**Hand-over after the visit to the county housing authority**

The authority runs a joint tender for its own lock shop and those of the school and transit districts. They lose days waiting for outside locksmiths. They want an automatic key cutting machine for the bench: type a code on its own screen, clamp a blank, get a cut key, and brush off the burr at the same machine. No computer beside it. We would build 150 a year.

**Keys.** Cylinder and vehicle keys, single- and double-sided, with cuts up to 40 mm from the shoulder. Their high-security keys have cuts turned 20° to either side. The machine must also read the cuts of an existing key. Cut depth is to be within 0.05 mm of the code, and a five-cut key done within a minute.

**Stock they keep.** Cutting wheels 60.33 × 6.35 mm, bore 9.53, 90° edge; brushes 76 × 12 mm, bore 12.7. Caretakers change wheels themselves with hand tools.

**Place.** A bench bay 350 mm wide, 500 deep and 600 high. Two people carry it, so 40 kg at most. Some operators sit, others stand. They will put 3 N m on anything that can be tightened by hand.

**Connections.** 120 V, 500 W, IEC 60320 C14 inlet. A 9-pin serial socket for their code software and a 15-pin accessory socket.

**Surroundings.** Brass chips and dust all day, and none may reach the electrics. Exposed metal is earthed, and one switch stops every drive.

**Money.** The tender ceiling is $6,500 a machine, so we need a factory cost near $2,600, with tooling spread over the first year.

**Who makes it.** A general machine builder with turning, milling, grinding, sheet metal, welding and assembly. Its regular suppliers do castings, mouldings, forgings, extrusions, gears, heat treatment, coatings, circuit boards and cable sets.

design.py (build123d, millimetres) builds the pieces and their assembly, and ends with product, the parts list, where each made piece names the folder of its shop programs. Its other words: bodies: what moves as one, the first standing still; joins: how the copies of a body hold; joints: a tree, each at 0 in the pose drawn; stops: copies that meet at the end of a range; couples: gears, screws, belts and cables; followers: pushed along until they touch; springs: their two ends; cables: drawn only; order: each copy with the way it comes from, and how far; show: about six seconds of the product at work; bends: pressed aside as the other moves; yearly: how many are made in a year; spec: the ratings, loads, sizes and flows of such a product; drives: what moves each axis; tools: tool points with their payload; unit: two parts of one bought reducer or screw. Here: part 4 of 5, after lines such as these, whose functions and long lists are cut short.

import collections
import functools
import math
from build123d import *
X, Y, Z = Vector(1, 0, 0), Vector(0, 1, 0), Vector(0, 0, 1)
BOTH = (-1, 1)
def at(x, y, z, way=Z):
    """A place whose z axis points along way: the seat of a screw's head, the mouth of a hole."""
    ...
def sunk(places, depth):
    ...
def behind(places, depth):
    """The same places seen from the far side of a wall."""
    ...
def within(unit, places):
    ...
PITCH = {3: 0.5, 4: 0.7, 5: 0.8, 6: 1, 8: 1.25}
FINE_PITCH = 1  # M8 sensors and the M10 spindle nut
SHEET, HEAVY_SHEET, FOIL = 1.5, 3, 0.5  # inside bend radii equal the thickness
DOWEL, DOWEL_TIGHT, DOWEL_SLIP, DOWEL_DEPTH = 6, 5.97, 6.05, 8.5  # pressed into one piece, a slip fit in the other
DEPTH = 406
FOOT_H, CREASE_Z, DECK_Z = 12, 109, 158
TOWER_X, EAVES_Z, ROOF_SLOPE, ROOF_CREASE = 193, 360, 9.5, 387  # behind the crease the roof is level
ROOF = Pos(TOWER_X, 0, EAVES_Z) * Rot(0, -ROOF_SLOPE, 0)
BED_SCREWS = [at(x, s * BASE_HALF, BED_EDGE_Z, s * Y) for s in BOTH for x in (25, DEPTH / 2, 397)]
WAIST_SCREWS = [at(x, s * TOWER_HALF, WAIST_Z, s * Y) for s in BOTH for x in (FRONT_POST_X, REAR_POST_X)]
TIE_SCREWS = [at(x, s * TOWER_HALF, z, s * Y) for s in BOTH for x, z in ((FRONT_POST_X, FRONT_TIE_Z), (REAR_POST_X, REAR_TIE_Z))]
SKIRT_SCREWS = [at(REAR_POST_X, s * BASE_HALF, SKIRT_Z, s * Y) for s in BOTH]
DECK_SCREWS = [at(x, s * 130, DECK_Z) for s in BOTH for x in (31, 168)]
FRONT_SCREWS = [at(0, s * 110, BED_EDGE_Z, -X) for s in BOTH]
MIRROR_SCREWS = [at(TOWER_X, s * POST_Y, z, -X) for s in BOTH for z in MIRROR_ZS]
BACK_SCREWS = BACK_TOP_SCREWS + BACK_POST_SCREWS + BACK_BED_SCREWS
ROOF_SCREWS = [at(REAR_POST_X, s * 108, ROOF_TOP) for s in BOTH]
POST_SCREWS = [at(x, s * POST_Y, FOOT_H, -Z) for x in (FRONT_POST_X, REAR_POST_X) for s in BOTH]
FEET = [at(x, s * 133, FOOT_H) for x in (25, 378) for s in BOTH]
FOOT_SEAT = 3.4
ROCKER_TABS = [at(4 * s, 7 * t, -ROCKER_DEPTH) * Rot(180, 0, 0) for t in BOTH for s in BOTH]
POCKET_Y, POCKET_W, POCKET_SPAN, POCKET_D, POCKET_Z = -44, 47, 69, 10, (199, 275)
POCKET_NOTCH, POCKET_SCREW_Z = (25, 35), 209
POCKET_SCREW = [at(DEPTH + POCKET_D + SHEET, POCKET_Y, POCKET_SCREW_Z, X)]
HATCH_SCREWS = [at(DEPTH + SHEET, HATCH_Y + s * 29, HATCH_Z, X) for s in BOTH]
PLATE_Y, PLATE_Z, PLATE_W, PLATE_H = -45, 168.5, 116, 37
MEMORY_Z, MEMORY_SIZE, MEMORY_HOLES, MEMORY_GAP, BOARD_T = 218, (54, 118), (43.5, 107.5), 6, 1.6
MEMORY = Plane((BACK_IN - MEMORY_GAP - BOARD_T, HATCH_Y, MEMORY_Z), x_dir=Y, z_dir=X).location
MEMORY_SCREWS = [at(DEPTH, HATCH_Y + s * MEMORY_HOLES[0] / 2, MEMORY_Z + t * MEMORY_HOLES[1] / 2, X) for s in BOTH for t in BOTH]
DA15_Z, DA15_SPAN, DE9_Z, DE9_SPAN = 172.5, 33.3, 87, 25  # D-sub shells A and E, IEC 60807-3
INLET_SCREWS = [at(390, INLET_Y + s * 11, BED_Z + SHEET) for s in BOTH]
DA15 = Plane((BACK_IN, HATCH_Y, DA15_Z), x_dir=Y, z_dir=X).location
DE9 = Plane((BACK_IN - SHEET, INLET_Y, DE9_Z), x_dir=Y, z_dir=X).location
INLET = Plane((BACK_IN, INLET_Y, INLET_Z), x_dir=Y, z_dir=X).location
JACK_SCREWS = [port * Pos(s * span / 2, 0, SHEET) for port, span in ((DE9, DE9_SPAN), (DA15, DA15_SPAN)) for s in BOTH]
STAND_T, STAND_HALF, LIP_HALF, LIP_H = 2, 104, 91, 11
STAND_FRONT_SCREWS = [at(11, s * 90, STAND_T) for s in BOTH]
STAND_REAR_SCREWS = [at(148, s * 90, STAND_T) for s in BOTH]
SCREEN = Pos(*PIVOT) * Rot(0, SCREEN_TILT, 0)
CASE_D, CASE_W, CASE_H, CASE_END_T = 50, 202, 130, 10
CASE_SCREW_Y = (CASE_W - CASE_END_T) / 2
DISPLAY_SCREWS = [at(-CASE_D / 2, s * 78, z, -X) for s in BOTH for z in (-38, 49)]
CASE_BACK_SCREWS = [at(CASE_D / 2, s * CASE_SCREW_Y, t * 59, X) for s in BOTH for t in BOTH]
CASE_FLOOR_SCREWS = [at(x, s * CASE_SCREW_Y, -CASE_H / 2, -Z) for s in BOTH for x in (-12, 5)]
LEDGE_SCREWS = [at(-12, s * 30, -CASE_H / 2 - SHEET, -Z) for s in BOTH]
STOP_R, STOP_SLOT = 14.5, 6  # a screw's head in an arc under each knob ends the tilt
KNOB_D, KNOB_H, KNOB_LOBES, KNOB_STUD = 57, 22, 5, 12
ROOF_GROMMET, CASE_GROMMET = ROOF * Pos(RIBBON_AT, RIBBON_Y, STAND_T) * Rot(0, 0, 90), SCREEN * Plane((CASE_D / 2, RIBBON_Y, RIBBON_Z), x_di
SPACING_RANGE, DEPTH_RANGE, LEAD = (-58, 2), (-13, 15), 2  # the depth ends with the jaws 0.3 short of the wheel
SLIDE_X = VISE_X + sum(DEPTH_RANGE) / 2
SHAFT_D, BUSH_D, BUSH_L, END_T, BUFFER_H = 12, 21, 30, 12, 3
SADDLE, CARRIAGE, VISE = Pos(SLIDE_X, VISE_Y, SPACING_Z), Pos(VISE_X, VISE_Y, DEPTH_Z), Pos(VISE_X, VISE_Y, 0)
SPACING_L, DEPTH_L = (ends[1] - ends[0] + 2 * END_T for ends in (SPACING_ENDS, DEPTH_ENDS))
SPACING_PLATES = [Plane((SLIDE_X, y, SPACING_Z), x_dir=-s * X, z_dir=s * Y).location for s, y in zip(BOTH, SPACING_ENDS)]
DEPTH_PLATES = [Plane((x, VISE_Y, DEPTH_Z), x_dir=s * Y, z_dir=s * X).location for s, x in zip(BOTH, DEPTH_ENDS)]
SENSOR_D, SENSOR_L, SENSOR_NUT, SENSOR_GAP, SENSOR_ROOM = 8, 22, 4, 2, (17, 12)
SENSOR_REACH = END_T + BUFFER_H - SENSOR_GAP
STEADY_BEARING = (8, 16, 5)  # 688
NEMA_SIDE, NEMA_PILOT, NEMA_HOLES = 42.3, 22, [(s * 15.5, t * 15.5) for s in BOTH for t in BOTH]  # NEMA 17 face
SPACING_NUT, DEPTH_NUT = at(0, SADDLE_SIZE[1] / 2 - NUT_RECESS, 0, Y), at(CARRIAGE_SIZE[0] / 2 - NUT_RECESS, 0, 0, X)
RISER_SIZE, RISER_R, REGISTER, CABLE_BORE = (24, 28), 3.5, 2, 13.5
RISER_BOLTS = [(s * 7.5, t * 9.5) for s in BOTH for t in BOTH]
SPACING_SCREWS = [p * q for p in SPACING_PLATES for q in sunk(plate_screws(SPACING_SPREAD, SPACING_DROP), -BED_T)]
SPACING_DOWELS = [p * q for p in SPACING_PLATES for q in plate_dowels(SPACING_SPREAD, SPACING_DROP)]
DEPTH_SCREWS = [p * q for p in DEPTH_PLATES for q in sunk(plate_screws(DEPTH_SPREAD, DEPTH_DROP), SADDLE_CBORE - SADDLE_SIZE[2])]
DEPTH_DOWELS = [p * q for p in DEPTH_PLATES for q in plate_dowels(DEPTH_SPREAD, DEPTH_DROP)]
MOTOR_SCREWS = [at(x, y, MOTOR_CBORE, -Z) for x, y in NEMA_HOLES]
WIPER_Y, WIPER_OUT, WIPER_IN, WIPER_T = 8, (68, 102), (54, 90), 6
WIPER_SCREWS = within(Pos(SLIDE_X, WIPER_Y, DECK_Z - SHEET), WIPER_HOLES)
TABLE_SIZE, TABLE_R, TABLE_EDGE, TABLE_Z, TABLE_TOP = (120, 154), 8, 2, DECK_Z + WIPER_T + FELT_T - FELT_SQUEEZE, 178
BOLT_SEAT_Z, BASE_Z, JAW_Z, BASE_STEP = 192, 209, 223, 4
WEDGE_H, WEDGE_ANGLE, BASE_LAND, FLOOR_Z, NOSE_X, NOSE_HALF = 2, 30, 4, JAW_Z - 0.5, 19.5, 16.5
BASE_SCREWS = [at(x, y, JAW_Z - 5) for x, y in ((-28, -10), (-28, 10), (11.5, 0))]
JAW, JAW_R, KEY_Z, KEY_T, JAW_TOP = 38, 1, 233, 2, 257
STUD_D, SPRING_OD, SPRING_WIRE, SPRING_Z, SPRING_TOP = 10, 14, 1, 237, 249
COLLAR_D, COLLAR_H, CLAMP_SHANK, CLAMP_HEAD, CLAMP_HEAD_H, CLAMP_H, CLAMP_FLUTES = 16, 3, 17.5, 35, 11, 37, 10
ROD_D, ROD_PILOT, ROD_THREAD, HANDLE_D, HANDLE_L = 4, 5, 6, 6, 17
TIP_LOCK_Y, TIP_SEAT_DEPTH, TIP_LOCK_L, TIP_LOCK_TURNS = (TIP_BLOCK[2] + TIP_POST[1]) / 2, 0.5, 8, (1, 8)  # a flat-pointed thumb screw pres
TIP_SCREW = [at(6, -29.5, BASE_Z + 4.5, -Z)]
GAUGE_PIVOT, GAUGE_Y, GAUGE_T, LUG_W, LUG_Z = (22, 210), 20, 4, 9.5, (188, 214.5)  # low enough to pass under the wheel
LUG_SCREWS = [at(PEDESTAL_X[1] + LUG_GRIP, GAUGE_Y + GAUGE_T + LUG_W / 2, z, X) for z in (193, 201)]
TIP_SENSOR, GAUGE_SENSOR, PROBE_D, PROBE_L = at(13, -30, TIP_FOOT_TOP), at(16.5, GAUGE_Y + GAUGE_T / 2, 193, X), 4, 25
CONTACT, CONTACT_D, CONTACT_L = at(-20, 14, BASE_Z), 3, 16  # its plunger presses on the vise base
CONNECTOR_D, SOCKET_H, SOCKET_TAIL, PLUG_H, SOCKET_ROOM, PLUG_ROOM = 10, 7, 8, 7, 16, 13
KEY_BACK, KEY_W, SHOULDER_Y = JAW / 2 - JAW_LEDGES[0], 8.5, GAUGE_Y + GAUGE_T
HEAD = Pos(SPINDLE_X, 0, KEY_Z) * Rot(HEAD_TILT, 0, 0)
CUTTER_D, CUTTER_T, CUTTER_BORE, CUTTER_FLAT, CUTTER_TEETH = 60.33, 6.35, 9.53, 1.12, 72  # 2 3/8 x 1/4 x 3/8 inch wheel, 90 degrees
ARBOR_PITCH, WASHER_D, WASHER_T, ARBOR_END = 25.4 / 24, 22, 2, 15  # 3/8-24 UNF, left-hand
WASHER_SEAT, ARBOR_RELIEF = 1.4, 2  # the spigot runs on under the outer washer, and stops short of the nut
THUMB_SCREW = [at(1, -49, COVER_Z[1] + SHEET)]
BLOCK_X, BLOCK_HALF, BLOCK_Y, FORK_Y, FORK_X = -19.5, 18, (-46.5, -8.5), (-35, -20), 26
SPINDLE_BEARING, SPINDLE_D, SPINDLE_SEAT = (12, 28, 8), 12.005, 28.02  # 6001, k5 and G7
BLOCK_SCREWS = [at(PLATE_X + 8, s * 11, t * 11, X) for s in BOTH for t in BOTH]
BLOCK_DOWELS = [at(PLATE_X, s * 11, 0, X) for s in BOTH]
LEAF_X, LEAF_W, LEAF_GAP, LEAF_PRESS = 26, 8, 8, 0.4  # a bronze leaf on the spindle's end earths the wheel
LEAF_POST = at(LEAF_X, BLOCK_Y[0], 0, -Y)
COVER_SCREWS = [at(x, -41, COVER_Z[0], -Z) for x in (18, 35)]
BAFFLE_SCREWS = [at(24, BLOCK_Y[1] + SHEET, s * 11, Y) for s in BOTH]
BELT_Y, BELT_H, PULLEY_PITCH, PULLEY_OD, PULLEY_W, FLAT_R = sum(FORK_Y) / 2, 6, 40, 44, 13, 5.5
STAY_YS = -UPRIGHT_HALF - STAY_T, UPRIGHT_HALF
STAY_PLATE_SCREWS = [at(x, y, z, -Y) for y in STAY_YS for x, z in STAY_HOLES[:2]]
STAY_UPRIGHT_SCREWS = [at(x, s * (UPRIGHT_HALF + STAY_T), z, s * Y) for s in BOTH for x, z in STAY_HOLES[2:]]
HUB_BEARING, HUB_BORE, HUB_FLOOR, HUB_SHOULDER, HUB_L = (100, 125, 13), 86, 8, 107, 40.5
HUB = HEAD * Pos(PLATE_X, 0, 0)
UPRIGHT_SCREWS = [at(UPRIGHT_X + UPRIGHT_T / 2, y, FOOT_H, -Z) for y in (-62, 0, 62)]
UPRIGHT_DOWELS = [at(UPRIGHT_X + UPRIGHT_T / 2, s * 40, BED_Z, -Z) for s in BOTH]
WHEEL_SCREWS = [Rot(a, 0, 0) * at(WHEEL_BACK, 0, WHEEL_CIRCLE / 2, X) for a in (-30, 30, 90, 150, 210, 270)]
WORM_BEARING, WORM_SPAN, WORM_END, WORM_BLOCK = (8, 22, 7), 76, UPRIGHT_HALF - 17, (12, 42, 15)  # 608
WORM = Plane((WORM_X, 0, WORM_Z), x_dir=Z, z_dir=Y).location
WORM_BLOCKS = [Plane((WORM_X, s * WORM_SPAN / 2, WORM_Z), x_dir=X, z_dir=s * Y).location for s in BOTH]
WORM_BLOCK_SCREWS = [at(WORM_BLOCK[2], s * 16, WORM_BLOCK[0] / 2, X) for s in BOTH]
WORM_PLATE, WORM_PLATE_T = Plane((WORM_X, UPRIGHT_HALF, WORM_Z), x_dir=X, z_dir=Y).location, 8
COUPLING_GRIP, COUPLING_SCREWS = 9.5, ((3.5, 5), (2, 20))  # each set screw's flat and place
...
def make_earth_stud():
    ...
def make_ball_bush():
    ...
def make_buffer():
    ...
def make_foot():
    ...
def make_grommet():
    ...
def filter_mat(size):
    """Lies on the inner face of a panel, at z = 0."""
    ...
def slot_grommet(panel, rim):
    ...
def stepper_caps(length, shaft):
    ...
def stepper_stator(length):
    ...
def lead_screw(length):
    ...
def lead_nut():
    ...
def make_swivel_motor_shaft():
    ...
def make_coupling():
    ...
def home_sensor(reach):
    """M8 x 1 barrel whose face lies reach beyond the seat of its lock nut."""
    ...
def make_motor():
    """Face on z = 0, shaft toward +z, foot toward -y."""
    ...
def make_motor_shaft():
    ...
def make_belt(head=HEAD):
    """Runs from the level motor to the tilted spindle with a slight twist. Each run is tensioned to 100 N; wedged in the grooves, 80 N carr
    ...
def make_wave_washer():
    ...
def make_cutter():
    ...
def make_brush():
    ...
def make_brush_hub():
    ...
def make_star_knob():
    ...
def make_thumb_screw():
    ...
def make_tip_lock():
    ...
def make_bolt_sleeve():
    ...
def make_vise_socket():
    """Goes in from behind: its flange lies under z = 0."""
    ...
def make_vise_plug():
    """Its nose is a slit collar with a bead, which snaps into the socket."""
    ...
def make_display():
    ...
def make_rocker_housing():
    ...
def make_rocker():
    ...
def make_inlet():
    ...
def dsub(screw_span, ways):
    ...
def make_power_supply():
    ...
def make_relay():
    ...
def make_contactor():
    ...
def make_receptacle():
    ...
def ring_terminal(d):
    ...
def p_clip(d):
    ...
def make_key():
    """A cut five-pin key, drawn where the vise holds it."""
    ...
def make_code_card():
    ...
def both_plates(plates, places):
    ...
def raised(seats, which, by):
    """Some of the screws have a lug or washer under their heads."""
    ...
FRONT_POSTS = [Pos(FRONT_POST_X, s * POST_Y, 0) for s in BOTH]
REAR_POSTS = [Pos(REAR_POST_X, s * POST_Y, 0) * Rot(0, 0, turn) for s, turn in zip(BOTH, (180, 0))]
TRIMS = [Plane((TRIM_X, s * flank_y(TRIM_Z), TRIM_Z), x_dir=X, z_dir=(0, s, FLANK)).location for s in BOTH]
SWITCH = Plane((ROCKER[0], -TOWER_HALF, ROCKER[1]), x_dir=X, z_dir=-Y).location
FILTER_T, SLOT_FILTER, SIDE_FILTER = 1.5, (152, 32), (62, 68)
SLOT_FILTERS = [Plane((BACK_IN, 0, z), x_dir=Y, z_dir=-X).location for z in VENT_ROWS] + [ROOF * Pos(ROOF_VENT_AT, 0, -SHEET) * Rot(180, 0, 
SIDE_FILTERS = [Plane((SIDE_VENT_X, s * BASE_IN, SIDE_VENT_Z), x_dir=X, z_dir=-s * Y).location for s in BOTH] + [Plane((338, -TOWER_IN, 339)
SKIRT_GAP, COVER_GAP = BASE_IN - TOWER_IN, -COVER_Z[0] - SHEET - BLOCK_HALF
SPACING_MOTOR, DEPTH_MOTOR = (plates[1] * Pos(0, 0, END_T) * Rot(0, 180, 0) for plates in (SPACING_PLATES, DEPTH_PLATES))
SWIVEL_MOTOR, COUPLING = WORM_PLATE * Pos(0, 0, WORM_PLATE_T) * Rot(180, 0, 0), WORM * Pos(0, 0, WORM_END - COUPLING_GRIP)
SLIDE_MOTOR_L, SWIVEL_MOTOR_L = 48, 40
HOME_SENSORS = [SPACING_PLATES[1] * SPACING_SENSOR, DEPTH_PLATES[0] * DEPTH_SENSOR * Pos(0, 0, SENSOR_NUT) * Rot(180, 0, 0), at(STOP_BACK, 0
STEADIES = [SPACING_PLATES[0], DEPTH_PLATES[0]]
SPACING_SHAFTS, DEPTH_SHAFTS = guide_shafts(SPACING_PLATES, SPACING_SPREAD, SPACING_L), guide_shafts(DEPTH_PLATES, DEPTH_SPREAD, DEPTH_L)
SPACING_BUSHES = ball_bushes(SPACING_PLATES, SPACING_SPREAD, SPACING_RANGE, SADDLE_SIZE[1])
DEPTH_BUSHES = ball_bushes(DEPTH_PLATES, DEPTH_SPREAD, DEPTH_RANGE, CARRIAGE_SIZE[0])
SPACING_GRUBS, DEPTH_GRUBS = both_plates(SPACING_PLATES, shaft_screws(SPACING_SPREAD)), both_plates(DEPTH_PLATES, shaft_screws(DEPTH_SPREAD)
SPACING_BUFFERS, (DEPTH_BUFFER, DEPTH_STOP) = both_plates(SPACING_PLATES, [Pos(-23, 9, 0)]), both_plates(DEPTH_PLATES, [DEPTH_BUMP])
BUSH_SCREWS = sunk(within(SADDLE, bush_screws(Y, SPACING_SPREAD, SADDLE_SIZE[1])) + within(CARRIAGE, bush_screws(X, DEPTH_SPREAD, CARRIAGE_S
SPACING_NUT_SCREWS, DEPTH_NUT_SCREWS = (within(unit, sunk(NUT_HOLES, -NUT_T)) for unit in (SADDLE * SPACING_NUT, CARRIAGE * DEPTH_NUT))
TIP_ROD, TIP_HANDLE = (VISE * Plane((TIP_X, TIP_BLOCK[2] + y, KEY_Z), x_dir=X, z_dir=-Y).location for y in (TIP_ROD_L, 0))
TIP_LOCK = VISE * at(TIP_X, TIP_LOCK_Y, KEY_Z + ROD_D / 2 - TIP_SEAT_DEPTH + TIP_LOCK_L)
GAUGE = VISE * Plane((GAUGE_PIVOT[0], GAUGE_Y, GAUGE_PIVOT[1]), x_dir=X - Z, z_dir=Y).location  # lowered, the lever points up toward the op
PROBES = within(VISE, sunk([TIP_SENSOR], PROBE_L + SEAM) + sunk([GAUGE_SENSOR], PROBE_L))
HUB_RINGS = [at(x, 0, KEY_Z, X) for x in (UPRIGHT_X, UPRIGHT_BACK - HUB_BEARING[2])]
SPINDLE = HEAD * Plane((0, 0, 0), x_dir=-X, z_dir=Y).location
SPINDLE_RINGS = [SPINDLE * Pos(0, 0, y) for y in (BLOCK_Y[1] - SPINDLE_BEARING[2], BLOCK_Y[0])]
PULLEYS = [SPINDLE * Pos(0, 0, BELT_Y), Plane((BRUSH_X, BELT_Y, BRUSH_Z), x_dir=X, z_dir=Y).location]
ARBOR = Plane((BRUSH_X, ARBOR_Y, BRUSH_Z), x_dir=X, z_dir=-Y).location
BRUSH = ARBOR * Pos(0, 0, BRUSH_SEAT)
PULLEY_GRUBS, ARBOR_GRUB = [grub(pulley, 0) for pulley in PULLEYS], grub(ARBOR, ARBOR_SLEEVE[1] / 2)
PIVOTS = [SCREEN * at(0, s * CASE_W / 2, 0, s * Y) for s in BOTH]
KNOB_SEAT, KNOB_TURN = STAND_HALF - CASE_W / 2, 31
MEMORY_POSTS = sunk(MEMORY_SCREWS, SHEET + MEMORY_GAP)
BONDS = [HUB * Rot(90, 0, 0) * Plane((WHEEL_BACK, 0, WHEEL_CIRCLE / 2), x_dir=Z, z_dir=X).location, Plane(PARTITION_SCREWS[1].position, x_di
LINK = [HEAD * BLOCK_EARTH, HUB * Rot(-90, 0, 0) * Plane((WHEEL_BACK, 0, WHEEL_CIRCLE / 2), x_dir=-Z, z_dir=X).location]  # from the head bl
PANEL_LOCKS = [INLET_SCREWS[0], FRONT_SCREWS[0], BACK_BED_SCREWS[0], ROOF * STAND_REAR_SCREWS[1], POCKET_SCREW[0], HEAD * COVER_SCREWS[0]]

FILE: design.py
STUDS, COVER_EARTH = EARTH_STUDS + [LINER_STUD, ROOF_STUD], [LINER_EARTH, ROOF_EARTH]
STUD_LUGS = sunk(STUDS, -SHEET)
LUGS = EARTH + COVER_EARTH + STUD_LUGS + [BONDS[1], LINK[0]]
LOCKS = sunk(LUGS, -LUG_T) + PANEL_LOCKS
RECEPTACLES = within(SWITCH, ROCKER_TABS) + within(INLET, INLET_TABS) + within(CONTACTOR, CONTACTOR_TABS.values())
WHEEL_NUT = (CUTTER_BORE, 14.3, 8.3)

if __name__ == "__main__":
    m4x6, m4x8, m4x10, dowel = button_screw(4, 6), button_screw(4, 8), button_screw(4, 10), pin(DOWEL, 16).moved(Pos(0, 0, -8))
    foot, front_post, rear_post, trim, grommet = make_foot(), make_front_post(), make_rear_post(), make_side_trim(), make_grommet()
    bush, buffer, stay, worm_block, washer, pulley, spindle_spacer = make_ball_bush(), make_buffer(), make_stay(), make_worm_block(), sleeve(9.6, WASHER_D, WASHER_T), make_pulley(), make_spindle_spacer()
    end_plate_of_screen, star_knob, bolt_sleeve, receptacle = make_screen_end_plate(), make_star_knob(), make_bolt_sleeve(), make_receptacle()
    assembly = Compound(children=[
        Pos() * make_bed(),  # Bed-1
        *[p * foot for p in FEET],  # Foot
        *[p * sleeve(5.3, 12.6, 1) for p in sunk(FEET, FOOT_SEAT)],  # Foot washer
        *[p * button_screw(5, 12) for p in behind(FEET, FOOT_SEAT)],  # Foot screw
        *[p * front_post for p in FRONT_POSTS],  # Front post
        *[p * rear_post for p in REAR_POSTS],  # Rear post
        *[p * cap_screw(5, 20) for p in POST_SCREWS],  # Post screw
        Pos() * make_upright(),  # Upright-1
        *[p * dowel for p in UPRIGHT_DOWELS],  # Upright dowel
        *[p * cap_screw(8, 25) for p in UPRIGHT_SCREWS],  # Upright screw
        Pos() * make_chip_partition(),  # Chip partition-1
        *[p * m4x10 for p in raised(PARTITION_SCREWS, [1], LUG_T + LOCK_T)],  # Partition screw
        *[p * grommet for p in GROMMETS],  # Grommet
        SPACING_PLATES[0] * make_spacing_end_plate(),  # Spacing end plate-1
        SPACING_PLATES[1] * make_spacing_motor_plate(),  # Spacing motor plate-1
        *[Pos(0, y, 0) * stay for y in STAY_YS],  # Stay
        *[p * cap_screw(5, 12) for p in STAY_PLATE_SCREWS + STAY_UPRIGHT_SCREWS],  # Stay screw, thread lock
        *[p * dowel for p in SPACING_DOWELS],  # Spacing dowel
        *[p * cap_screw(5, 20) for p in SPACING_SCREWS],  # Spacing plate screw
        *[p * pin(SHAFT_D, SPACING_L) for p in SPACING_SHAFTS],  # Spacing shaft
        *[p * set_screw(5, 6) for p in SPACING_GRUBS],  # Spacing shaft screw
        *[p * buffer for p in SPACING_BUFFERS],  # Spacing buffer
        SPACING_MOTOR * stepper_caps(SLIDE_MOTOR_L, 8),  # Spacing motor caps-1
        SPACING_MOTOR * stepper_stator(SLIDE_MOTOR_L),  # Spacing motor stator-1
        SPACING_MOTOR * lead_screw(SPACING_L),  # Spacing lead screw-1
        *[p * cap_screw(3, 12) for p in within(SPACING_PLATES[1], MOTOR_SCREWS)],  # Spacing motor screw
        SADDLE * make_saddle(),  # Saddle-1
        *[p * bush for p in SPACING_BUSHES],  # Spacing ball bush
        SADDLE * SPACING_NUT * lead_nut(),  # Spacing nut-1
        *[p * cap_screw(3, 10) for p in SPACING_NUT_SCREWS],  # Spacing nut screw
        DEPTH_PLATES[0] * make_depth_end_plate(),  # Depth end plate-1
        DEPTH_PLATES[1] * make_depth_motor_plate(),  # Depth motor plate-1
        *[p * dowel for p in DEPTH_DOWELS],  # Depth dowel
        *[p * cap_screw(5, 30) for p in DEPTH_SCREWS],  # Depth plate screw
        *[p * pin(SHAFT_D, DEPTH_L) for p in DEPTH_SHAFTS],  # Depth shaft
        *[p * set_screw(5, 6) for p in DEPTH_GRUBS],  # Depth shaft screw
        DEPTH_BUFFER * buffer,  # Depth buffer-1
        DEPTH_STOP * Pos(0, 0, 20 - BUFFER_H) * set_screw(5, 20),  # Depth stop screw-1
        DEPTH_STOP * Pos(0, 0, END_T) * nut(5, 8, 4.7),  # Depth stop nut-1
        DEPTH_MOTOR * stepper_caps(SLIDE_MOTOR_L, 8),  # Depth motor caps-1
        DEPTH_MOTOR * stepper_stator(SLIDE_MOTOR_L),  # Depth motor stator-1
        DEPTH_MOTOR * lead_screw(DEPTH_L),  # Depth lead screw-1
        *[p * cap_screw(3, 12) for p in within(DEPTH_PLATES[1], MOTOR_SCREWS)],  # Depth motor screw

        *[p * outer_ring(*STEADY_BEARING) for p in STEADIES],  # Screw bearing outer ring
        *[p * inner_ring(*STEADY_BEARING) for p in STEADIES],  # Screw bearing inner ring
        *[p * home_sensor(SENSOR_REACH) for p in HOME_SENSORS],  # Home sensor
        CARRIAGE * make_carriage(),  # Carriage-1
        *[p * bush for p in DEPTH_BUSHES],  # Depth ball bush
        *[p * set_screw(4, 5) for p in BUSH_SCREWS],  # Bush screw, thread lock
        CARRIAGE * DEPTH_NUT * lead_nut(),  # Depth nut-1
        *[p * cap_screw(3, 10) for p in DEPTH_NUT_SCREWS],  # Depth nut screw
        VISE * make_riser(),  # Riser-1
        VISE * Pos(0, 0, TABLE_Z) * make_vise_socket(),  # Vise socket-1
        VISE * Pos(0, 0, TABLE_Z + REGISTER) * nut(CONNECTOR_D, 12, 2.5),  # Vise socket nut-1
        VISE * Pos(0, 0, TABLE_Z + SOCKET_H) * make_vise_plug(),  # Vise plug-1
        VISE * make_table(),  # Table-1
        VISE * make_pedestal(),  # Pedestal-1
        *[VISE * Pos(x, y, BOLT_SEAT_Z) * bolt_sleeve for x, y in RISER_BOLTS],  # Bolt sleeve
        *[VISE * Pos(x, y, BOLT_SEAT_Z) * cap_screw(4, 60) for x, y in RISER_BOLTS],  # Riser bolt, thread lock
        VISE * make_vise_base(),  # Vise base-1
        *[VISE * p * cap_screw(4, 20) for p in BASE_SCREWS],  # Vise base screw, thread lock
        VISE * Pos(0, 0, FLOOR_Z) * make_clamp_stud(),  # Clamp stud-1
        VISE * make_lower_jaw(),  # Lower jaw-1
        VISE * make_key(),  # Key-1
        VISE * Pos(0, 0, SPRING_Z) * make_jaw_spring(),  # Jaw spring-1
        VISE * make_upper_jaw(),  # Upper jaw-1
        VISE * Pos(0, 0, JAW_TOP) * make_thrust_collar(),  # Thrust collar-1
        VISE * Pos(0, 0, JAW_TOP + COLLAR_H) * make_clamp_knob(),  # Clamp knob-1
        VISE * make_tip_gauge_block(),  # Tip gauge block-1
        VISE * TIP_SCREW[0] * cap_screw(3, 12),  # Tip block screw-1
        TIP_ROD * make_tip_gauge_rod(),  # Tip gauge rod-1
        TIP_HANDLE * make_gauge_handle(),  # Gauge handle-1
        TIP_LOCK * make_tip_lock(),  # Tip gauge lock screw-1
        VISE * make_gauge_lug(),  # Gauge lug-1
        *[VISE * p * cap_screw(3, 12) for p in LUG_SCREWS],  # Lug screw
        VISE * Pos(GAUGE_PIVOT[0], SHOULDER_Y, GAUGE_PIVOT[1]) * Rot(90, 0, 0) * make_shoulder_gauge(),  # Shoulder gauge-1
        GAUGE * make_gauge_shaft(),  # Gauge shaft-1
        GAUGE * Pos(0, 0, GAUGE_T + LUG_W) * sleeve(4.3, 9, 0.5),  # Gauge wave washer-1
        GAUGE * LEVER_HOLE * make_gauge_lever(),  # Gauge lever-1
        *[p * pin(PROBE_D, PROBE_L) for p in PROBES],  # Gauge sensor
        VISE * CONTACT * Pos(0, 0, -CONTACT_L) * pin(CONTACT_D, CONTACT_L),  # Contact pin-1
        *[p * outer_ring(*HUB_BEARING) for p in HUB_RINGS],  # Hub bearing outer ring
        *[p * inner_ring(*HUB_BEARING) for p in HUB_RINGS],  # Hub bearing inner ring
        at(TOWER_X + SHEET, 0, KEY_Z, X) * make_swivel_felt(),  # Swivel felt-1
        HUB * make_swivel_hub(),  # Swivel hub-1
        HUB * make_worm_wheel(),  # Worm wheel-1
        HUB * make_swivel_flag(),  # Swivel flag-1
        *[HUB * p * cap_screw(3, 25) for p in raised(raised(WHEEL_SCREWS, [0, 1], HEAVY_SHEET), [2, 5], LUG_T)],  # Worm wheel screw, thread lock
        WORM * make_worm(),  # Worm-1
        *[p * worm_block for p in WORM_BLOCKS],  # Worm block
        *[p * outer_ring(*WORM_BEARING) for p in WORM_BLOCKS],  # Worm bearing outer ring
        *[p * inner_ring(*WORM_BEARING) for p in WORM_BLOCKS],  # Worm bearing inner ring
        *[p * cap_screw(4, 40) for p in both_plates(WORM_BLOCKS, WORM_BLOCK_SCREWS)],  # Worm block screw
        COUPLING * make_coupling(),  # Coupling-1
        *[COUPLING * at(flat + 5, 0, z, X) * set_screw(4, 5) for flat, z in COUPLING_SCREWS],  # Coupling screw, thread lock
        WORM_PLATE * make_worm_motor_plate(),  # Worm motor plate-1
        *[WORM_PLATE * p * cap_screw(5, 20) for p in WORM_PLATE_SCREWS],  # Worm plate screw
        SWIVEL_MOTOR * stepper_caps(SWIVEL_MOTOR_L, 5),  # Swivel motor caps-1
        SWIVEL_MOTOR * stepper_stator(SWIVEL_MOTOR_L),  # Swivel motor stator-1
        SWIVEL_MOTOR * make_swivel_motor_shaft(),  # Swivel motor shaft-1
        *[WORM_PLATE * p * cap_screw(3, 8) for p in MOTOR_SCREWS],  # Swivel motor screw
        Pos() * make_stop_bracket(),  # Stop bracket-1
        *[p * cap_screw(5, 16) for p in STOP_SCREWS],  # Stop bracket screw
        HEAD * make_head_block(),  # Head block-1
        *[HEAD * p * dowel for p in BLOCK_DOWELS],  # Head dowel
        *[HEAD * p * cap_screw(5, 16) for p in BLOCK_SCREWS],  # Head block screw, thread lock
        LINK[0] * Pos(0, 0, LUG_T + LOCK_T) * button_screw(4, 16),  # Head earth screw-1
        *[p * outer_ring(*SPINDLE_BEARING, track=True) for p in SPINDLE_RINGS],  # Spindle bearing outer ring
        *[p * inner_ring(*SPINDLE_BEARING, track=True) for p in SPINDLE_RINGS],  # Spindle bearing inner ring
        SPINDLE_RINGS[1] * Pos(0, 0, SPINDLE_BEARING[2]) * make_wave_washer(),  # Spindle wave washer-1
        SPINDLE * make_spindle(),  # Spindle-1
        SPINDLE * Pos(0, 0, BLOCK_Y[0] - 5) * nut(10, 16, 5),  # Spindle nut, thread lock-1
        *[p * pulley for p in PULLEYS],  # Pulley
        *[p * set_screw(4, 6) for p in PULLEY_GRUBS],  # Pulley set screw, thread lock
        *[PULLEYS[0] * Pos(0, 0, z) * spindle_spacer for z in (PULLEY_W / 2, -PULLEY_W / 2 - SPACER_L)],  # Spindle spacer
        HEAD * LEAF_POST * standoff(LEAF_GAP, 6, 6),  # Leaf standoff-1
        HEAD * make_earth_leaf(),  # Earth leaf-1
        HEAD * LEAF_POST * Pos(0, 0, LEAF_GAP + FOIL) * button_screw(3, 6),  # Leaf screw-1
        *[SPINDLE * Pos(0, 0, y) * washer for y in (-WASHER_Y, CUTTER_T / 2)],  # Cutter washer
        SPINDLE * make_cutter(),  # Cutter wheel-1
        SPINDLE * Pos(0, 0, WASHER_Y) * nut(*WHEEL_NUT),  # Cutter nut-1
        HEAD * make_belt_baffle(),  # Belt baffle-1
        *[HEAD * p * m4x8 for p in BAFFLE_SCREWS],  # Baffle screw, thread lock
        HEAD * make_head_cover(),  # Head cover-1
        *[HEAD * p * standoff(COVER_GAP, 6, 8, 7, 4) for p in sunk(COVER_SCREWS, SHEET + COVER_GAP)],  # Head cover standoff
        *[HEAD * p * m4x8 for p in raised(COVER_SCREWS, [0], LOCK_T)],  # Head cover screw, thread lock
        HEAD * behind(THUMB_SCREW, 2 * SHEET)[0] * clinch_nut(6),  # Guard nut-1
        HEAD * make_cutter_guard(),  # Cutter guard-1
        HEAD * THUMB_SCREW[0] * make_thumb_screw(),  # Thumb screw-1
        Pos() * make_motor_bridge(),  # Motor bridge-1
        *[p * cap_screw(5, 12) for p in BRIDGE_SCREWS],  # Bridge screw, thread lock
        TENSIONER * make_tension_block(),  # Tension block-1
        *[p * cap_screw(5, 20) for p in TENSIONER_SCREWS],  # Tension block screw
        TENSION_SCREW * hex_bolt(5, TENSION_L, 8, 3.5),  # Tension screw, thread lock-1
        MOTOR * make_motor(),  # Cutter motor-1
        MOTOR * make_motor_shaft(),  # Cutter motor rotor-1
        *[p * cap_screw(6, 12) for p in MOTOR_BOLTS],  # Motor bolt, thread lock
        Pos() * make_belt(),  # Belt-1
        ARBOR * make_brush_arbor(),  # Brush arbor-1
        ARBOR_GRUB * set_screw(5, 6),  # Hub set screw, thread lock-1
        ARBOR * Pos(0, 0, ARBOR_SHOULDER) * make_brush_collar(),  # Brush collar-1
        BRUSH * make_brush_hub(),  # Brush hub-1
        BRUSH * make_brush(),  # Brush-1
        BRUSH * Pos(0, 0, BRUSH_T) * sleeve(6.4, 17, 3),  # Brush washer-1
        BRUSH * Pos(0, 0, BRUSH_T + 3) * button_screw(6, 12),  # Brush screw, thread lock-1
        SUPPLY * make_power_supply(),  # Power supply-1
        *[p * cap_screw(3, 12) for p in SUPPLY_SCREWS],  # Supply screw
        RELAY * make_relay(),  # Motor relay-1
        CONTACTOR * make_contactor(),  # Motor contactor-1
        *[p * m4x10 for p in within(RELAY, RELAY_HOLES) + within(CONTACTOR, CONTACTOR_HOLES)],  # Relay screw
        *[p * ring_terminal(4) for p in LUGS],  # Earth lug
        *[p * ring_terminal(3) for p in (BONDS[0], LINK[1])],  # Bonding lug
        *[p * make_earth_stud() for p in STUDS],  # Earth stud
        *[p * nut(4, 7, 3.2) for p in sunk(STUD_LUGS, -LUG_T - LOCK_T)],  # Earth nut
        *[p * sleeve(4.3, 8, LOCK_T) for p in LOCKS],  # Toothed washer
        *[p * m4x10 for p in sunk(EARTH + COVER_EARTH, -LUG_T - LOCK_T)],  # Earth screw
        *[p * receptacle for p in RECEPTACLES],  # Tab receptacle
        *[p * standoff(PILLAR_H, 6, 10, 7, 4) for p in CLIP_PILLARS],  # Clip pillar
        *[c.place * p_clip(3) for c in CLIPS if c.d == 3],  # Thin cable clip
        *[c.place * p_clip(4) for c in CLIPS if c.d == 4],  # Small cable clip
        *[c.place * p_clip(5) for c in CLIPS if c.d == 5],  # Pair clip
        *[c.place * p_clip(7) for c in CLIPS if c.d == 7],  # Large cable clip
        *[c.place * p_clip(9) for c in CLIPS if c.d == 9],  # Loom clip
        *[p * m4x10 for p in sunk(clip_holes(), -CLIP_GRIP)],  # Clip screw
        BOARD * make_controller_board(),  # Controller board-1
        *[p * standoff(BOARD_GAP, 6, 6) for p in BOARD_POSTS],  # Controller standoff
        *[p * button_screw(3, 6) for p in sunk(BOARD_POSTS, -BOARD_GAP - BOARD_T)],  # Controller screw
        Pos() * make_inlet_bracket(),  # Inlet bracket-1
        *[p * m4x10 for p in raised(INLET_SCREWS, [0], LOCK_T)],  # Inlet bracket screw
        INLET * make_inlet(),  # Mains inlet-1
        DE9 * dsub(DE9_SPAN, 9),  # Serial socket-1
        DA15 * dsub(DA15_SPAN, 15),  # Accessory socket-1
        *[p * standoff(4.8, 6, 4, 4.8) for p in JACK_SCREWS],  # Jack screw
        MEMORY * make_memory_board(),  # Memory board-1
        *[p * standoff(MEMORY_GAP, 6, 5) for p in MEMORY_POSTS],  # Memory standoff
        *[p * nut(3, 5.5, 2.4) for p in behind(MEMORY_POSTS, BOARD_T)],  # Memory nut
        *[p * button_screw(3, 6) for p in MEMORY_SCREWS],  # Memory screw
        Pos() * make_mirror_panel(),  # Mirror panel-1
        *[p * m4x10 for p in MIRROR_SCREWS],  # Mirror screw
        Pos() * make_deck(),  # Deck-1
        *[p * m4x10 for p in raised(FRONT_SCREWS, [0], LOCK_T)],  # Front screw
        *[p * m4x6 for p in DECK_SCREWS],  # Deck screw
        Pos(SLIDE_X, WIPER_Y, DECK_Z) * make_wiper_frame(),  # Wiper frame-1
        Pos(SLIDE_X, WIPER_Y, DECK_Z + WIPER_T) * make_table_felt(),  # Table felt-1
        *[p * button_screw(3, 6) for p in WIPER_SCREWS],  # Wiper screw
        Pos() * make_right_side(),  # Right side-1
        Pos() * make_left_side(),  # Left side-1
        *[p * clinch_nut(4) for p in behind(DECK_SCREWS, 2 * SHEET)],  # Deck nut
        *[p * trim for p in TRIMS],  # Side trim
        *[p * m4x10 for p in BED_SCREWS + WAIST_SCREWS],  # Side screw
        *[p * button_screw(4, 25) for p in TIE_SCREWS],  # Tie screw
        *[p * sleeve(4.3, 8, SKIRT_GAP) for p in behind(SKIRT_SCREWS, SHEET)],  # Skirt spacer
        *[p * button_screw(4, 25) for p in SKIRT_SCREWS],  # Skirt screw
        SWITCH * make_rocker_housing(),  # Mains switch-1
        SWITCH * make_rocker(),  # Mains switch rocker-1
        Pos() * make_brush_liner(),  # Brush liner-1
        Pos() * make_liner_back(),  # Liner back-1
        Pos() * make_liner_frame(),  # Liner frame-1
        *[p * clinch_nut(4) for p in behind(LINER_SCREWS, 2 * SHEET)],  # Liner nut
        *[p * m4x6 for p in LINER_SCREWS],  # Liner screw
        Pos() * make_rear_panel(),  # Rear panel-1
        *[p * m4x10 for p in raised(BACK_SCREWS, [4], LOCK_T)],  # Rear screw
        *[p * filter_mat(SLOT_FILTER) for p in SLOT_FILTERS],  # Slot filter
        *[p * filter_mat(SIDE_FILTER) for p in SIDE_FILTERS],  # Side filter
        Plane((DEPTH, PLATE_Y, PLATE_Z), x_dir=Y, z_dir=X).location * make_rating_plate(),  # Rating plate-1
        Pos() * make_card_cover(),  # Card cover-1
        *[p * clinch_nut(3) for p in behind(HATCH_SCREWS, 2 * SHEET)],  # Card cover nut
        HATCH_SCREWS[0] * sleeve(3.2, 6, 0.4),  # Small toothed washer-1
        *[p * button_screw(3, 6) for p in raised(HATCH_SCREWS, [0], 0.4)],  # Card cover screw
        Pos() * make_rear_pocket(),  # Rear pocket-1
        behind(POCKET_SCREW, POCKET_D + 2 * SHEET)[0] * clinch_nut(4),  # Pocket nut-1
        behind(POCKET_SCREW, SHEET)[0] * sleeve(4.3, 8, POCKET_D),  # Pocket spacer-1
        POCKET_SCREW[0] * Pos(0, 0, LOCK_T) * button_screw(4, 16),  # Pocket screw-1
        Plane((DEPTH, POCKET_Y, POCKET_SCREW_Z + 4), x_dir=Y, z_dir=X).location * make_code_card(),  # Code card-1
        ROOF * make_roof(),  # Roof-1
        Pos() * make_front_roof_bar(),  # Front roof bar-1
        Pos() * make_rear_roof_bar(),  # Rear roof bar-1
        *[p * m4x10 for p in ROOF_SCREWS],  # Roof screw
        *[ROOF * p * clinch_nut(4) for p in behind(STAND_REAR_SCREWS, STAND_T + SHEET)],  # Stand nut
        ROOF * make_screen_stand(),  # Screen stand-1
        *[ROOF * p * button_screw(4, 12) for p in STAND_FRONT_SCREWS],  # Stand front screw
        *[ROOF * p * m4x8 for p in raised(STAND_REAR_SCREWS, [1], LOCK_T)],  # Stand rear screw
        SCREEN * make_screen_front(),  # Screen front-1
        SCREEN * make_display(),  # Touch display-1
        *[SCREEN * p * button_screw(3, 6) for p in DISPLAY_SCREWS],  # Display screw
        *[SCREEN * Pos(0, s * CASE_SCREW_Y, 0) * end_plate_of_screen for s in BOTH],  # Screen end plate
        SCREEN * make_screen_back(),  # Screen back-1
        *[SCREEN * p * m4x10 for p in CASE_FLOOR_SCREWS + CASE_BACK_SCREWS],  # Case screw, thread lock
        CASE_GROMMET * slot_grommet(SHEET, 1),  # Flat cable grommet-1
        ROOF_GROMMET * slot_grommet(STAND_T + SHEET, 3),  # Roof grommet-1
        SCREEN * make_stylus_ledge(),  # Stylus ledge-1
        *[SCREEN * p * clinch_nut(3) for p in behind(LEDGE_SCREWS, 2 * SHEET)],  # Ledge nut
        *[SCREEN * p * button_screw(3, 6) for p in LEDGE_SCREWS],  # Ledge screw, thread lock
        *[p * sleeve(6.4, 22, KNOB_SEAT - STAND_T) for p in PIVOTS],  # Friction washer
        *[SCREEN * at(0, s * CASE_W / 2, -STOP_R, s * Y) * cap_screw(3, 8) for s in BOTH],  # Tilt stop screw
        *[p * Rot(0, 0, KNOB_TURN) * star_knob for p in sunk(PIVOTS, -KNOB_SEAT)],  # Star knob
    ])


# ---------------------------------------------------------------- product

def xyz(thing):
    return [round(v, 3) for v in (thing.position if isinstance(thing, Location) else Vector(thing))]


def axis_of(place):
    return Plane(place).z_dir


def one(*names):
    return [f"{name}-1" for name in names]


def many(name, count, first=1):
    return [f"{name}-{k}" for k in range(first, first + count)]


def made(material, finish, *names, **more):
    return {name: {"folder": name.lower().replace(" ", "_"), "material": material, "finish": finish, **more} for name in names}


def standard(code, *names, **more):
    return {name: {"bought": code, **more} for name in names}


def unit(name, sold_as, material, finish, grams, threads=(), **more):
    return {name: {"bought": sold_as, "material": material, "finish": finish, "grams": grams, **({"threads": list(threads)} if threads else {}), **more}}


def thread(male, d, place, length, pitch=None):
    return {"male": male, "d": d, "pitch": pitch or PITCH[d], "from": xyz(place), "to": xyz(place * Pos(0, 0, -length))}


def stepper(name, sold_as, stator_grams):
    return (unit(f"{name} motor caps", sold_as, "die-cast aluminium", "aluminium", 54, [thread(False, 3, Pos(x, y, 0), 4.5) for x, y in NEMA_HOLES])
            | unit(f"{name} motor stator", sold_as, "laminated steel", "black paint", stator_grams))


def screw_stepper(name, length):
    sold_as = f"lead screw stepper motor 17 x 48, 0.55 N m, 2 A, Tr8 x {LEAD}, {length} long, anti-backlash nut"
    return stepper(name, sold_as, 310) | unit(f"{name} lead screw", sold_as, "stainless steel 304", "rolled steel", round(length / 3)) | unit(f"{name} nut", sold_as, "acetal (POM)", "black plastic", 5)


def pillar(name, sold_as, d, length, depth, grams, finish="brass"):
    return unit(name, sold_as, "brass", finish, grams, [thread(True, d, Pos(), 6), thread(False, d, Pos(0, 0, length), depth)])


def spacer(name, length):
    return unit(name, f"aluminium round spacer M4 x {length:g}, plain, outside 8", "aluminium", "plain aluminium", round(length / 10, 1))


CLIP_NAMES = {3: "Thin cable clip", 4: "Small cable clip", 5: "Pair clip", 7: "Large cable clip", 9: "Loom clip"}


def cable_clip(d, grams):
    return unit(CLIP_NAMES[d], f"nylon P-clip {d} mm, 10 wide, M4, black", "PA6", "black plastic", grams)


def clips_on(*hosts):
    """For each clip on these pieces: its copy, its screw's copy and its place."""
    return [(f"{CLIP_NAMES[c.d]}-{sum(other.d == c.d for other in CLIPS[:k])}", f"Clip screw-{k}", c.place) for k, c in enumerate(CLIPS, 1) if c.host in hosts]


def clip_copies(*hosts):
    return [copy for found in clips_on(*hosts) for copy in found[:2]]


def dsub_socket(name, sold_as, screw_span):
    return unit(name, sold_as, "steel and PBT", "zinc steel", 8, [thread(False, 3, Pos(s * screw_span / 2, 0, 0), 5.5) for s in BOTH])


ALUMINIUM, SHEET_STEEL, BLACK, ANODISED, BARE = "aluminium 6061-T6", "steel DC01", "#1d1d1f paint", "#161618 anodised aluminium", "aluminium"
SWIVEL_STEPPER = "NEMA stepper motor 17, 42 x 40, D shaft 5, 0.42 N m, 1.7 A"
CUTTER_MOTOR = "single-phase capacitor motor 1/3 hp 250 W, 120 V 4.2 A, 1725 rpm, with thermal cut-out"
HUB_RING, ROCKER_SWITCH, RUBBER_FOOT = "thin section bearing 100 x 125 x 13, radial, 18.3 kN", "rocker switch, two poles, 250 V 16 A", "tapered machine foot 25 x 12 with moulded-in washer, for M5"
NYLON_BRUSH, BALL_BUSH = "nylon deburring brush 76 x 12, bore 12.7", "linear ball bush 12 x 21 x 30, slit, with adjustable play, 410 N"
VISE_SOCKET = "round snap-in panel socket, 5 poles, keyed, 60 V 3 A, rear mounting M10 x 0.75, with nut and five-core lead"

PIECES = (

    made(SHEET_STEEL, BLACK, "Right side", "Left side", "Deck", "Rear panel", "Roof", "Card cover", "Rear pocket", "Inlet bracket", "Head cover", "Cutter guard", "Belt baffle",
         "Screen stand", "Screen front", "Screen back", "Stylus ledge", "Brush liner")
    | made(SHEET_STEEL, "zinc steel", "Chip partition", "Swivel flag", "Stop bracket")
    | made("mild steel S235", "blackened steel", "Shoulder gauge") | made("mild steel S235", "zinc steel", "Motor bridge")
    | made("stainless steel 304", "chrome", "Mirror panel")  # polished, not plated
    | made("phosphor bronze", "#3a2810 bronze", "Side trim")
    | made("aluminium 5052-H32", ANODISED, "Rating plate")
    | made(ALUMINIUM, BARE, "Bed", "Front post", "Rear post", "Front roof bar", "Rear roof bar", "Upright", "Spacing motor plate", "Spacing end plate", "Depth motor plate", "Depth end plate",
           "Saddle", "Carriage", "Riser", "Worm block", "Worm motor plate", "Head block", "Pulley")
    | made(ALUMINIUM, ANODISED, "Table", "Wiper frame", "Swivel hub", "Screen end plate", "Tip gauge block", "Gauge lug")
    | made(ALUMINIUM, "#1f7fc4 anodised aluminium", "Thrust collar")
    | made(ALUMINIUM, "#c0201e anodised aluminium", "Gauge handle", threads=[thread(False, 3, at(0, 0, ROD_PILOT, -Z), HANDLE_THREAD - ROD_PILOT)])
    | made("phenolic laminate", "black plastic", "Pedestal")
    | made("felt", "dark grey felt", "Table felt", "Swivel felt")
    | made("steel C45", "nickel", "Vise base", threads=[thread(False, 8, Pos(0, 0, FLOOR_Z), FLOOR_Z - BASE_Z)])
    | made("steel C45", "steel", "Worm") | made("steel C45", "blackened steel", "Brush arbor")
    | made("alloy steel 42CrMo4", "steel", "Spindle", threads=[thread(True, CUTTER_BORE, Pos(0, 0, ARBOR_END), ARBOR_END - SPIGOT_END - ARBOR_RELIEF, round(ARBOR_PITCH, 3)), thread(True, 10, at(0, 0, SPINDLE_END, -Z), 5, FINE_PITCH)])
    | made("alloy steel 42CrMo4", "steel", "Clamp stud", threads=[thread(True, 8, Pos(0, 0, -2.5), STUD_FOOT - 2.5), thread(True, 8, Pos(0, 0, STUD_TOP), STUD_TOP - STUD_L - 2.5)])
    | made("tool steel O1", "ground steel", "Lower jaw", "Upper jaw")
    | made("stainless steel 303", "stainless steel", "Clamp knob", threads=[thread(False, 8, at(0, 0, 0, -Z), CLAMP_THREAD)])
    | made("alloy steel 42CrMo4", "blackened steel", "Tip gauge rod", threads=[thread(True, 3, Pos(0, 0, TIP_THREAD[1]), ROD_THREAD - 1.5)])
    | made("alloy steel 42CrMo4", "blackened steel", "Gauge shaft")
    | made("spring steel", "steel", "Jaw spring")
    | made("phosphor bronze", "bronze", "Worm wheel")
    | made("FR4", "green", "Controller board", "Memory board")
    | made(SHEET_STEEL, BLACK, "Liner back", "Liner frame") | made("mild steel S235", "zinc steel", "Stay") | made("steel C45", "steel", "Spindle spacer")
    | made(ALUMINIUM, BARE, "Brush collar") | made(ALUMINIUM, ANODISED, "Gauge lever") | made("phosphor bronze", "bronze", "Earth leaf", flexible=True) | made(ALUMINIUM, BARE, "Tension block")
    | standard("ISO7380 M3x6", "Controller screw", "Memory screw", "Card cover screw", "Display screw", "Wiper screw", "Ledge screw, thread lock", "Leaf screw")
    | standard("ISO7380 M4x6", "Deck screw", "Liner screw")
    | standard("ISO7380 M4x8", "Stand rear screw", "Head cover screw, thread lock", "Baffle screw, thread lock")
    | standard("ISO7380 M4x10", "Partition screw", "Relay screw", "Earth screw", "Clip screw", "Inlet bracket screw", "Mirror screw", "Front screw", "Side screw", "Rear screw", "Roof screw", "Case screw, thread lock")
    | standard("ISO7380 M4x12", "Stand front screw")
    | standard("ISO7380 M4x16", "Pocket screw", "Head earth screw")
    | standard("ISO7380 M4x25", "Tie screw", "Skirt screw")
    | standard("ISO7380 M5x12", "Foot screw")
    | standard("ISO7380 M6x12", "Brush screw, thread lock")
    | standard("ISO4762 M3x8", "Swivel motor screw", "Tilt stop screw")
    | standard("ISO4762 M3x10", "Spacing nut screw", "Depth nut screw")
    | standard("ISO4762 M3x12", "Spacing motor screw", "Depth motor screw", "Tip block screw", "Lug screw", "Supply screw")
    | standard("ISO4762 M3x25", "Worm wheel screw, thread lock")
    | standard("ISO4762 M4x20", "Vise base screw, thread lock")
    | standard("ISO4762 M4x40", "Worm block screw")
    | standard("ISO4762 M4x60", "Riser bolt, thread lock")
    | standard("ISO4762 M5x12", "Bridge screw, thread lock", "Stay screw, thread lock")
    | standard("ISO4762 M5x16", "Stop bracket screw", "Head block screw, thread lock")
    | standard("ISO4762 M5x20", "Post screw", "Spacing plate screw", "Worm plate screw", "Tension block screw")
    | standard("ISO4017 M5x30", "Tension screw, thread lock")
    | standard("ISO4762 M5x30", "Depth plate screw")
    | standard("ISO4762 M6x12", "Motor bolt, thread lock")
    | standard("ISO4762 M8x25", "Upright screw")
    | standard("ISO4026 M5x6", "Spacing shaft screw", "Depth shaft screw", "Hub set screw, thread lock")
    | standard("ISO4026 M5x20", "Depth stop screw")
    | standard("ISO4026 M4x5", "Coupling screw, thread lock", "Bush screw, thread lock")
    | standard("ISO4026 M4x6", "Pulley set screw, thread lock")
    | standard("ISO2338 6x16", "Upright dowel", "Spacing dowel", "Depth dowel", "Head dowel")
    | standard("ISO4032 M3", "Memory nut")
    | standard("ISO4032 M4", "Earth nut")
    | standard("ISO4032 M5", "Depth stop nut")
    | standard("STUD M4x8", "Earth stud", finish="black steel")
    | standard("ISO4035 M10x1", "Spindle nut, thread lock")
    | standard("DIN137 M4", "Gauge wave washer")
    | standard("CLINCH M3", "Card cover nut", "Ledge nut")
    | standard("CLINCH M4", "Deck nut", "Liner nut", "Stand nut", "Pocket nut")
    | unit("Guard nut", "self-clinching nut M6 for 1.5 mm sheet", "steel", "zinc steel", 2.4, [thread(False, 6, at(0, 0, -0.9, -Z), 5)])
    | standard("FOOT 10x3", "Spacing buffer", "Depth buffer")
    | standard("BEARING 688", "Screw bearing outer ring", "Screw bearing inner ring")
    | standard("BEARING 608", "Worm bearing outer ring", "Worm bearing inner ring")
    | standard("BEARING 6001", "Spindle bearing outer ring", "Spindle bearing inner ring")
    | unit("Hub bearing outer ring", HUB_RING, "bearing steel", "ground steel", 180)
    | unit("Hub bearing inner ring", HUB_RING, "bearing steel", "ground steel", 127)
    | unit("Spacing shaft", f"hardened and ground shaft 12 h6 x {SPACING_L}, 60 HRC", "hardened shaft steel", "ground steel", 151)
    | unit("Depth shaft", f"hardened and ground shaft 12 h6 x {DEPTH_L}, 60 HRC", "hardened shaft steel", "ground steel", 110)
    | unit("Spacing ball bush", BALL_BUSH, "bearing steel", "ground steel", 32)
    | unit("Depth ball bush", BALL_BUSH, "bearing steel", "ground steel", 32)
    | screw_stepper("Spacing", SPACING_L) | screw_stepper("Depth", DEPTH_L) | stepper("Swivel", SWIVEL_STEPPER, 223)
    | unit("Swivel motor shaft", SWIVEL_STEPPER, "stainless steel 303", "ground steel", 4)
    | unit("Coupling", "beam coupling 19 x 25, bores 5 and 8, 1 N m", "aluminium", "aluminium", 14, [thread(False, 4, at(9.5, 0, z, X), 9 - flat - 0.5) for flat, z in COUPLING_SCREWS])
    | unit("Home sensor", "inductive home switch M8 x 1, 22 long, 3 mm on any metal, 24 V NPN, with lock nut", "nickel-plated brass", "nickel", 11,
           [thread(True, 8, Pos(0, 0, SENSOR_L - SENSOR_REACH), SENSOR_L, FINE_PITCH)])
    | unit("Gauge sensor", "inductive sensor 4 x 25, 1.5 mm on steel, 24 V NPN", "stainless steel", "stainless steel", 3)
    | unit("Contact pin", "spring contact probe 3 x 16 with solder cup", "brass", "gold", 0.8)
    | unit("Bolt sleeve", "headed compression limiter for M4, 4.5 x 7 x 15, head 9 x 1", "steel", "zinc steel", 2.9)
    | unit("Tip gauge lock screw", "knurled thumb screw M5 x 8, flat point, head 10", "steel", "black steel", 3.1, [thread(True, 5, Pos(), TIP_LOCK_L - 0.75)])
    | unit("Vise socket", VISE_SOCKET, "nickel-plated brass and PA6", "nickel", 5, [thread(True, CONNECTOR_D, Pos(0, 0, SOCKET_H), SOCKET_H, 0.75)])
    | unit("Vise socket nut", VISE_SOCKET, "nickel-plated brass", "nickel", 1, [thread(False, CONNECTOR_D, at(0, 0, 0, -Z), 2.5, 0.75)])
    | unit("Vise plug", "round snap-in cable plug, 5 poles, keyed, 60 V 3 A, with solder cups", "PA6", "black plastic", 1.2)
    | unit("Spindle wave washer", "wave spring washer for bearing 6001, 27.6 x 23 x 0.3, 40 N", "spring steel", "black steel", 0.43, flexible=True)
    | unit("Cutter motor", CUTTER_MOTOR, "steel and copper", "dark grey paint", 6500, [thread(False, 6, at(x, -MOTOR_HEIGHT, z, -Y), 8) for x, z in MOTOR_FEET])
    | unit("Cutter motor rotor", CUTTER_MOTOR, "steel", "ground steel", 66)  # its shaft alone: the rest of the rotor counts with the motor
    | unit("Belt", "endless raw-edge cogged V-belt ZX, 10 x 6, inside length 475", "rubber", "black rubber", 28)
    | unit("Cutter wheel", "key cutting wheel 60.33 x 6.35 x 9.53, 90 degrees, 72 teeth", "hardened high-speed steel", "ground steel", 118)
    | unit("Cutter washer", "hardened and ground washer 9.6 x 22 x 2", "steel", "ground steel", 4.8)
    | unit("Cutter nut", "hexagon nut 3/8-24 UNF, left-hand", "steel", "black steel", 7, [thread(False, CUTTER_BORE, at(0, 0, 0, -Z), WHEEL_NUT[2], round(ARBOR_PITCH, 3))])
    | unit("Brush hub", NYLON_BRUSH, "steel", "#78828c steel", 55)
    | unit("Brush", NYLON_BRUSH, "nylon", "#5c6066 plastic", 15)
    | unit("Brush washer", "thick washer DIN 7349 M6, 6.4 x 17 x 3", "steel", "zinc steel", 4.6)
    | unit("Thumb screw", "knurled thumb screw M6 x 10, with collar, head 16", "steel", "nickel", 12, [thread(True, 6, Pos(), 10)])
    | unit("Star knob", "five-lobe star knob 57, stud M6 x 12", "PA6-GF30", "black plastic", 34, [thread(True, 6, Pos(), KNOB_STUD)])
    | unit("Friction washer", "vulcanised fibre washer 6.4 x 22 x 1", "fibre", "black plastic", 0.4)
    | unit("Foot", RUBBER_FOOT, "rubber", "black rubber", 5.2)
    | unit("Foot washer", RUBBER_FOOT, "zinc steel", "zinc steel", 0.8)
    | unit("Grommet", "rubber grommet for a 20 mm hole, 20 x 15, 1.5 mm panel", "rubber", "black rubber", 1.9, flexible=True)
    | spacer("Skirt spacer", SKIRT_GAP) | spacer("Pocket spacer", POCKET_D)
    | pillar("Controller standoff", "brass board pillar M3 x 10, stud 6", 3, BOARD_GAP, 6, 2.2) | pillar("Memory standoff", "brass board pillar M3 x 6, stud 6", 3, MEMORY_GAP, 5, 1.4)
    | pillar("Leaf standoff", "brass pillar M3 x 8, stud 6", 3, LEAF_GAP, 6, 1.8)
    | pillar("Head cover standoff", "brass pillar M4 x 12, stud 6", 4, COVER_GAP, 8, 4) | pillar("Jack screw", "D-sub jack screw M3 x 4.8, stud 6", 3, 4.8, 4, 0.9, "nickel")
    | dsub_socket("Serial socket", "D-sub socket DE-9 with solder cups and threaded inserts", DE9_SPAN)
    | dsub_socket("Accessory socket", "D-sub socket DA-15 with straight board pins and threaded inserts", DA15_SPAN)
    | unit("Mains inlet", "IEC C14 snap-in inlet 250 V 10 A with fuse drawer and fuse T6.3 A", "PA6 V0", "black plastic", 17)
    | unit("Mains switch", ROCKER_SWITCH, "PA6 V0", "black plastic", 9)
    | unit("Mains switch rocker", ROCKER_SWITCH, "PA6 V0", "black plastic", 2)
    | unit("Power supply", "enclosed power supply 120 V to 24 V 4.5 A 108 W", "aluminium", "aluminium", 340, [thread(False, 3, at(x, y, 0, -Z), 3) for x, y in SUPPLY_HOLES])
    | unit("Motor relay", "solid state relay 240 V 25 A with varistor, input 4 to 32 V", "PBT-GF30", "black plastic", 103)
    | unit("Motor contactor", "flange-mounted power relay, one make contact 30 A, 1 hp at 120 V, coil 24 V 1 W, with tabs", "PBT-GF30", "black plastic", 33)
    | unit("Earth lug", "insulated ring lug M4 for 0.5 to 1.5 mm2", "tinned copper", "tin", 0.6) | unit("Bonding lug", "insulated ring lug M3 for 0.5 to 1.5 mm2", "tinned copper", "tin", 0.5)
    | cable_clip(3, 0.5) | cable_clip(4, 0.55) | cable_clip(5, 0.6) | cable_clip(7, 0.7) | cable_clip(9, 0.8) | pillar("Clip pillar", "brass pillar M4 x 50, stud 6", 4, PILLAR_H, 10, 17.5)
    | unit("Tab receptacle", "fully insulated push-on receptacle 4.8 x 0.8 with locking lance, for 0.5 to 1.5 mm2", "PA6 V0 and tinned brass", "red plastic", 0.7)
    | unit("Flat cable grommet", "split oval grommet for a 38 x 7 slot, 1.5 mm panel", "rubber", "black rubber", 1, flexible=True)
    | unit("Roof grommet", "split oval grommet for a 38 x 7 slot, 3.5 mm panel", "rubber", "black rubber", 2.2, flexible=True)
    | unit("Toothed washer", "toothed lock washer DIN 6797 A M4, 4.3 x 8 x 0.5", "spring steel", "black steel", 0.1)
    | unit("Small toothed washer", "toothed lock washer DIN 6797 A M3, 3.2 x 6 x 0.4", "spring steel", "black steel", 0.05)
    | unit("Slot filter", "polyester filter fleece 1.5 thick, cut 152 x 32, with adhesive rim", "polyester", "dark grey felt", 1.5)
    | unit("Side filter", "polyester filter fleece 1.5 thick, cut 62 x 68, with adhesive rim", "polyester", "dark grey felt", 1.3)
    | unit("Touch display", "graphic LCD 320 x 240 with touch panel and serial controller, 5 V 1.5 W", "glass and FR4", "#aab2c8 plastic", 260, [thread(False, 3, p, 6) for p in sunk(DISPLAY_SCREWS, SHEET)])
    | unit("Key", "brass cylinder key, five cuts", "brass", "brass", 9, prop=True)
    | unit("Code card", "code card 43 x 58", "card", "#b08a58 paint", 2, prop=True)
)

BODIES = {
    "frame": one("Bed"),  # the belt too, although its front loop swings with the head
    "saddle": one("Saddle", "Spacing nut", "Depth end plate", "Depth motor plate", "Depth motor caps", "Depth motor stator", "Depth buffer", "Depth stop screw", "Depth stop nut")
    + many("Spacing ball bush", 4) + many("Bush screw, thread lock", 4) + many("Spacing nut screw", 4) + many("Depth dowel", 4)
    + many("Depth plate screw", 4) + many("Depth shaft", 2) + many("Depth shaft screw", 4) + many("Depth motor screw", 4) + ["Screw bearing outer ring-2", "Home sensor-2"] + clip_copies("Saddle", "Depth end plate"),
    "spacing screw": one("Spacing lead screw", "Screw bearing inner ring"),
    "depth screw": ["Depth lead screw-1", "Screw bearing inner ring-2"],
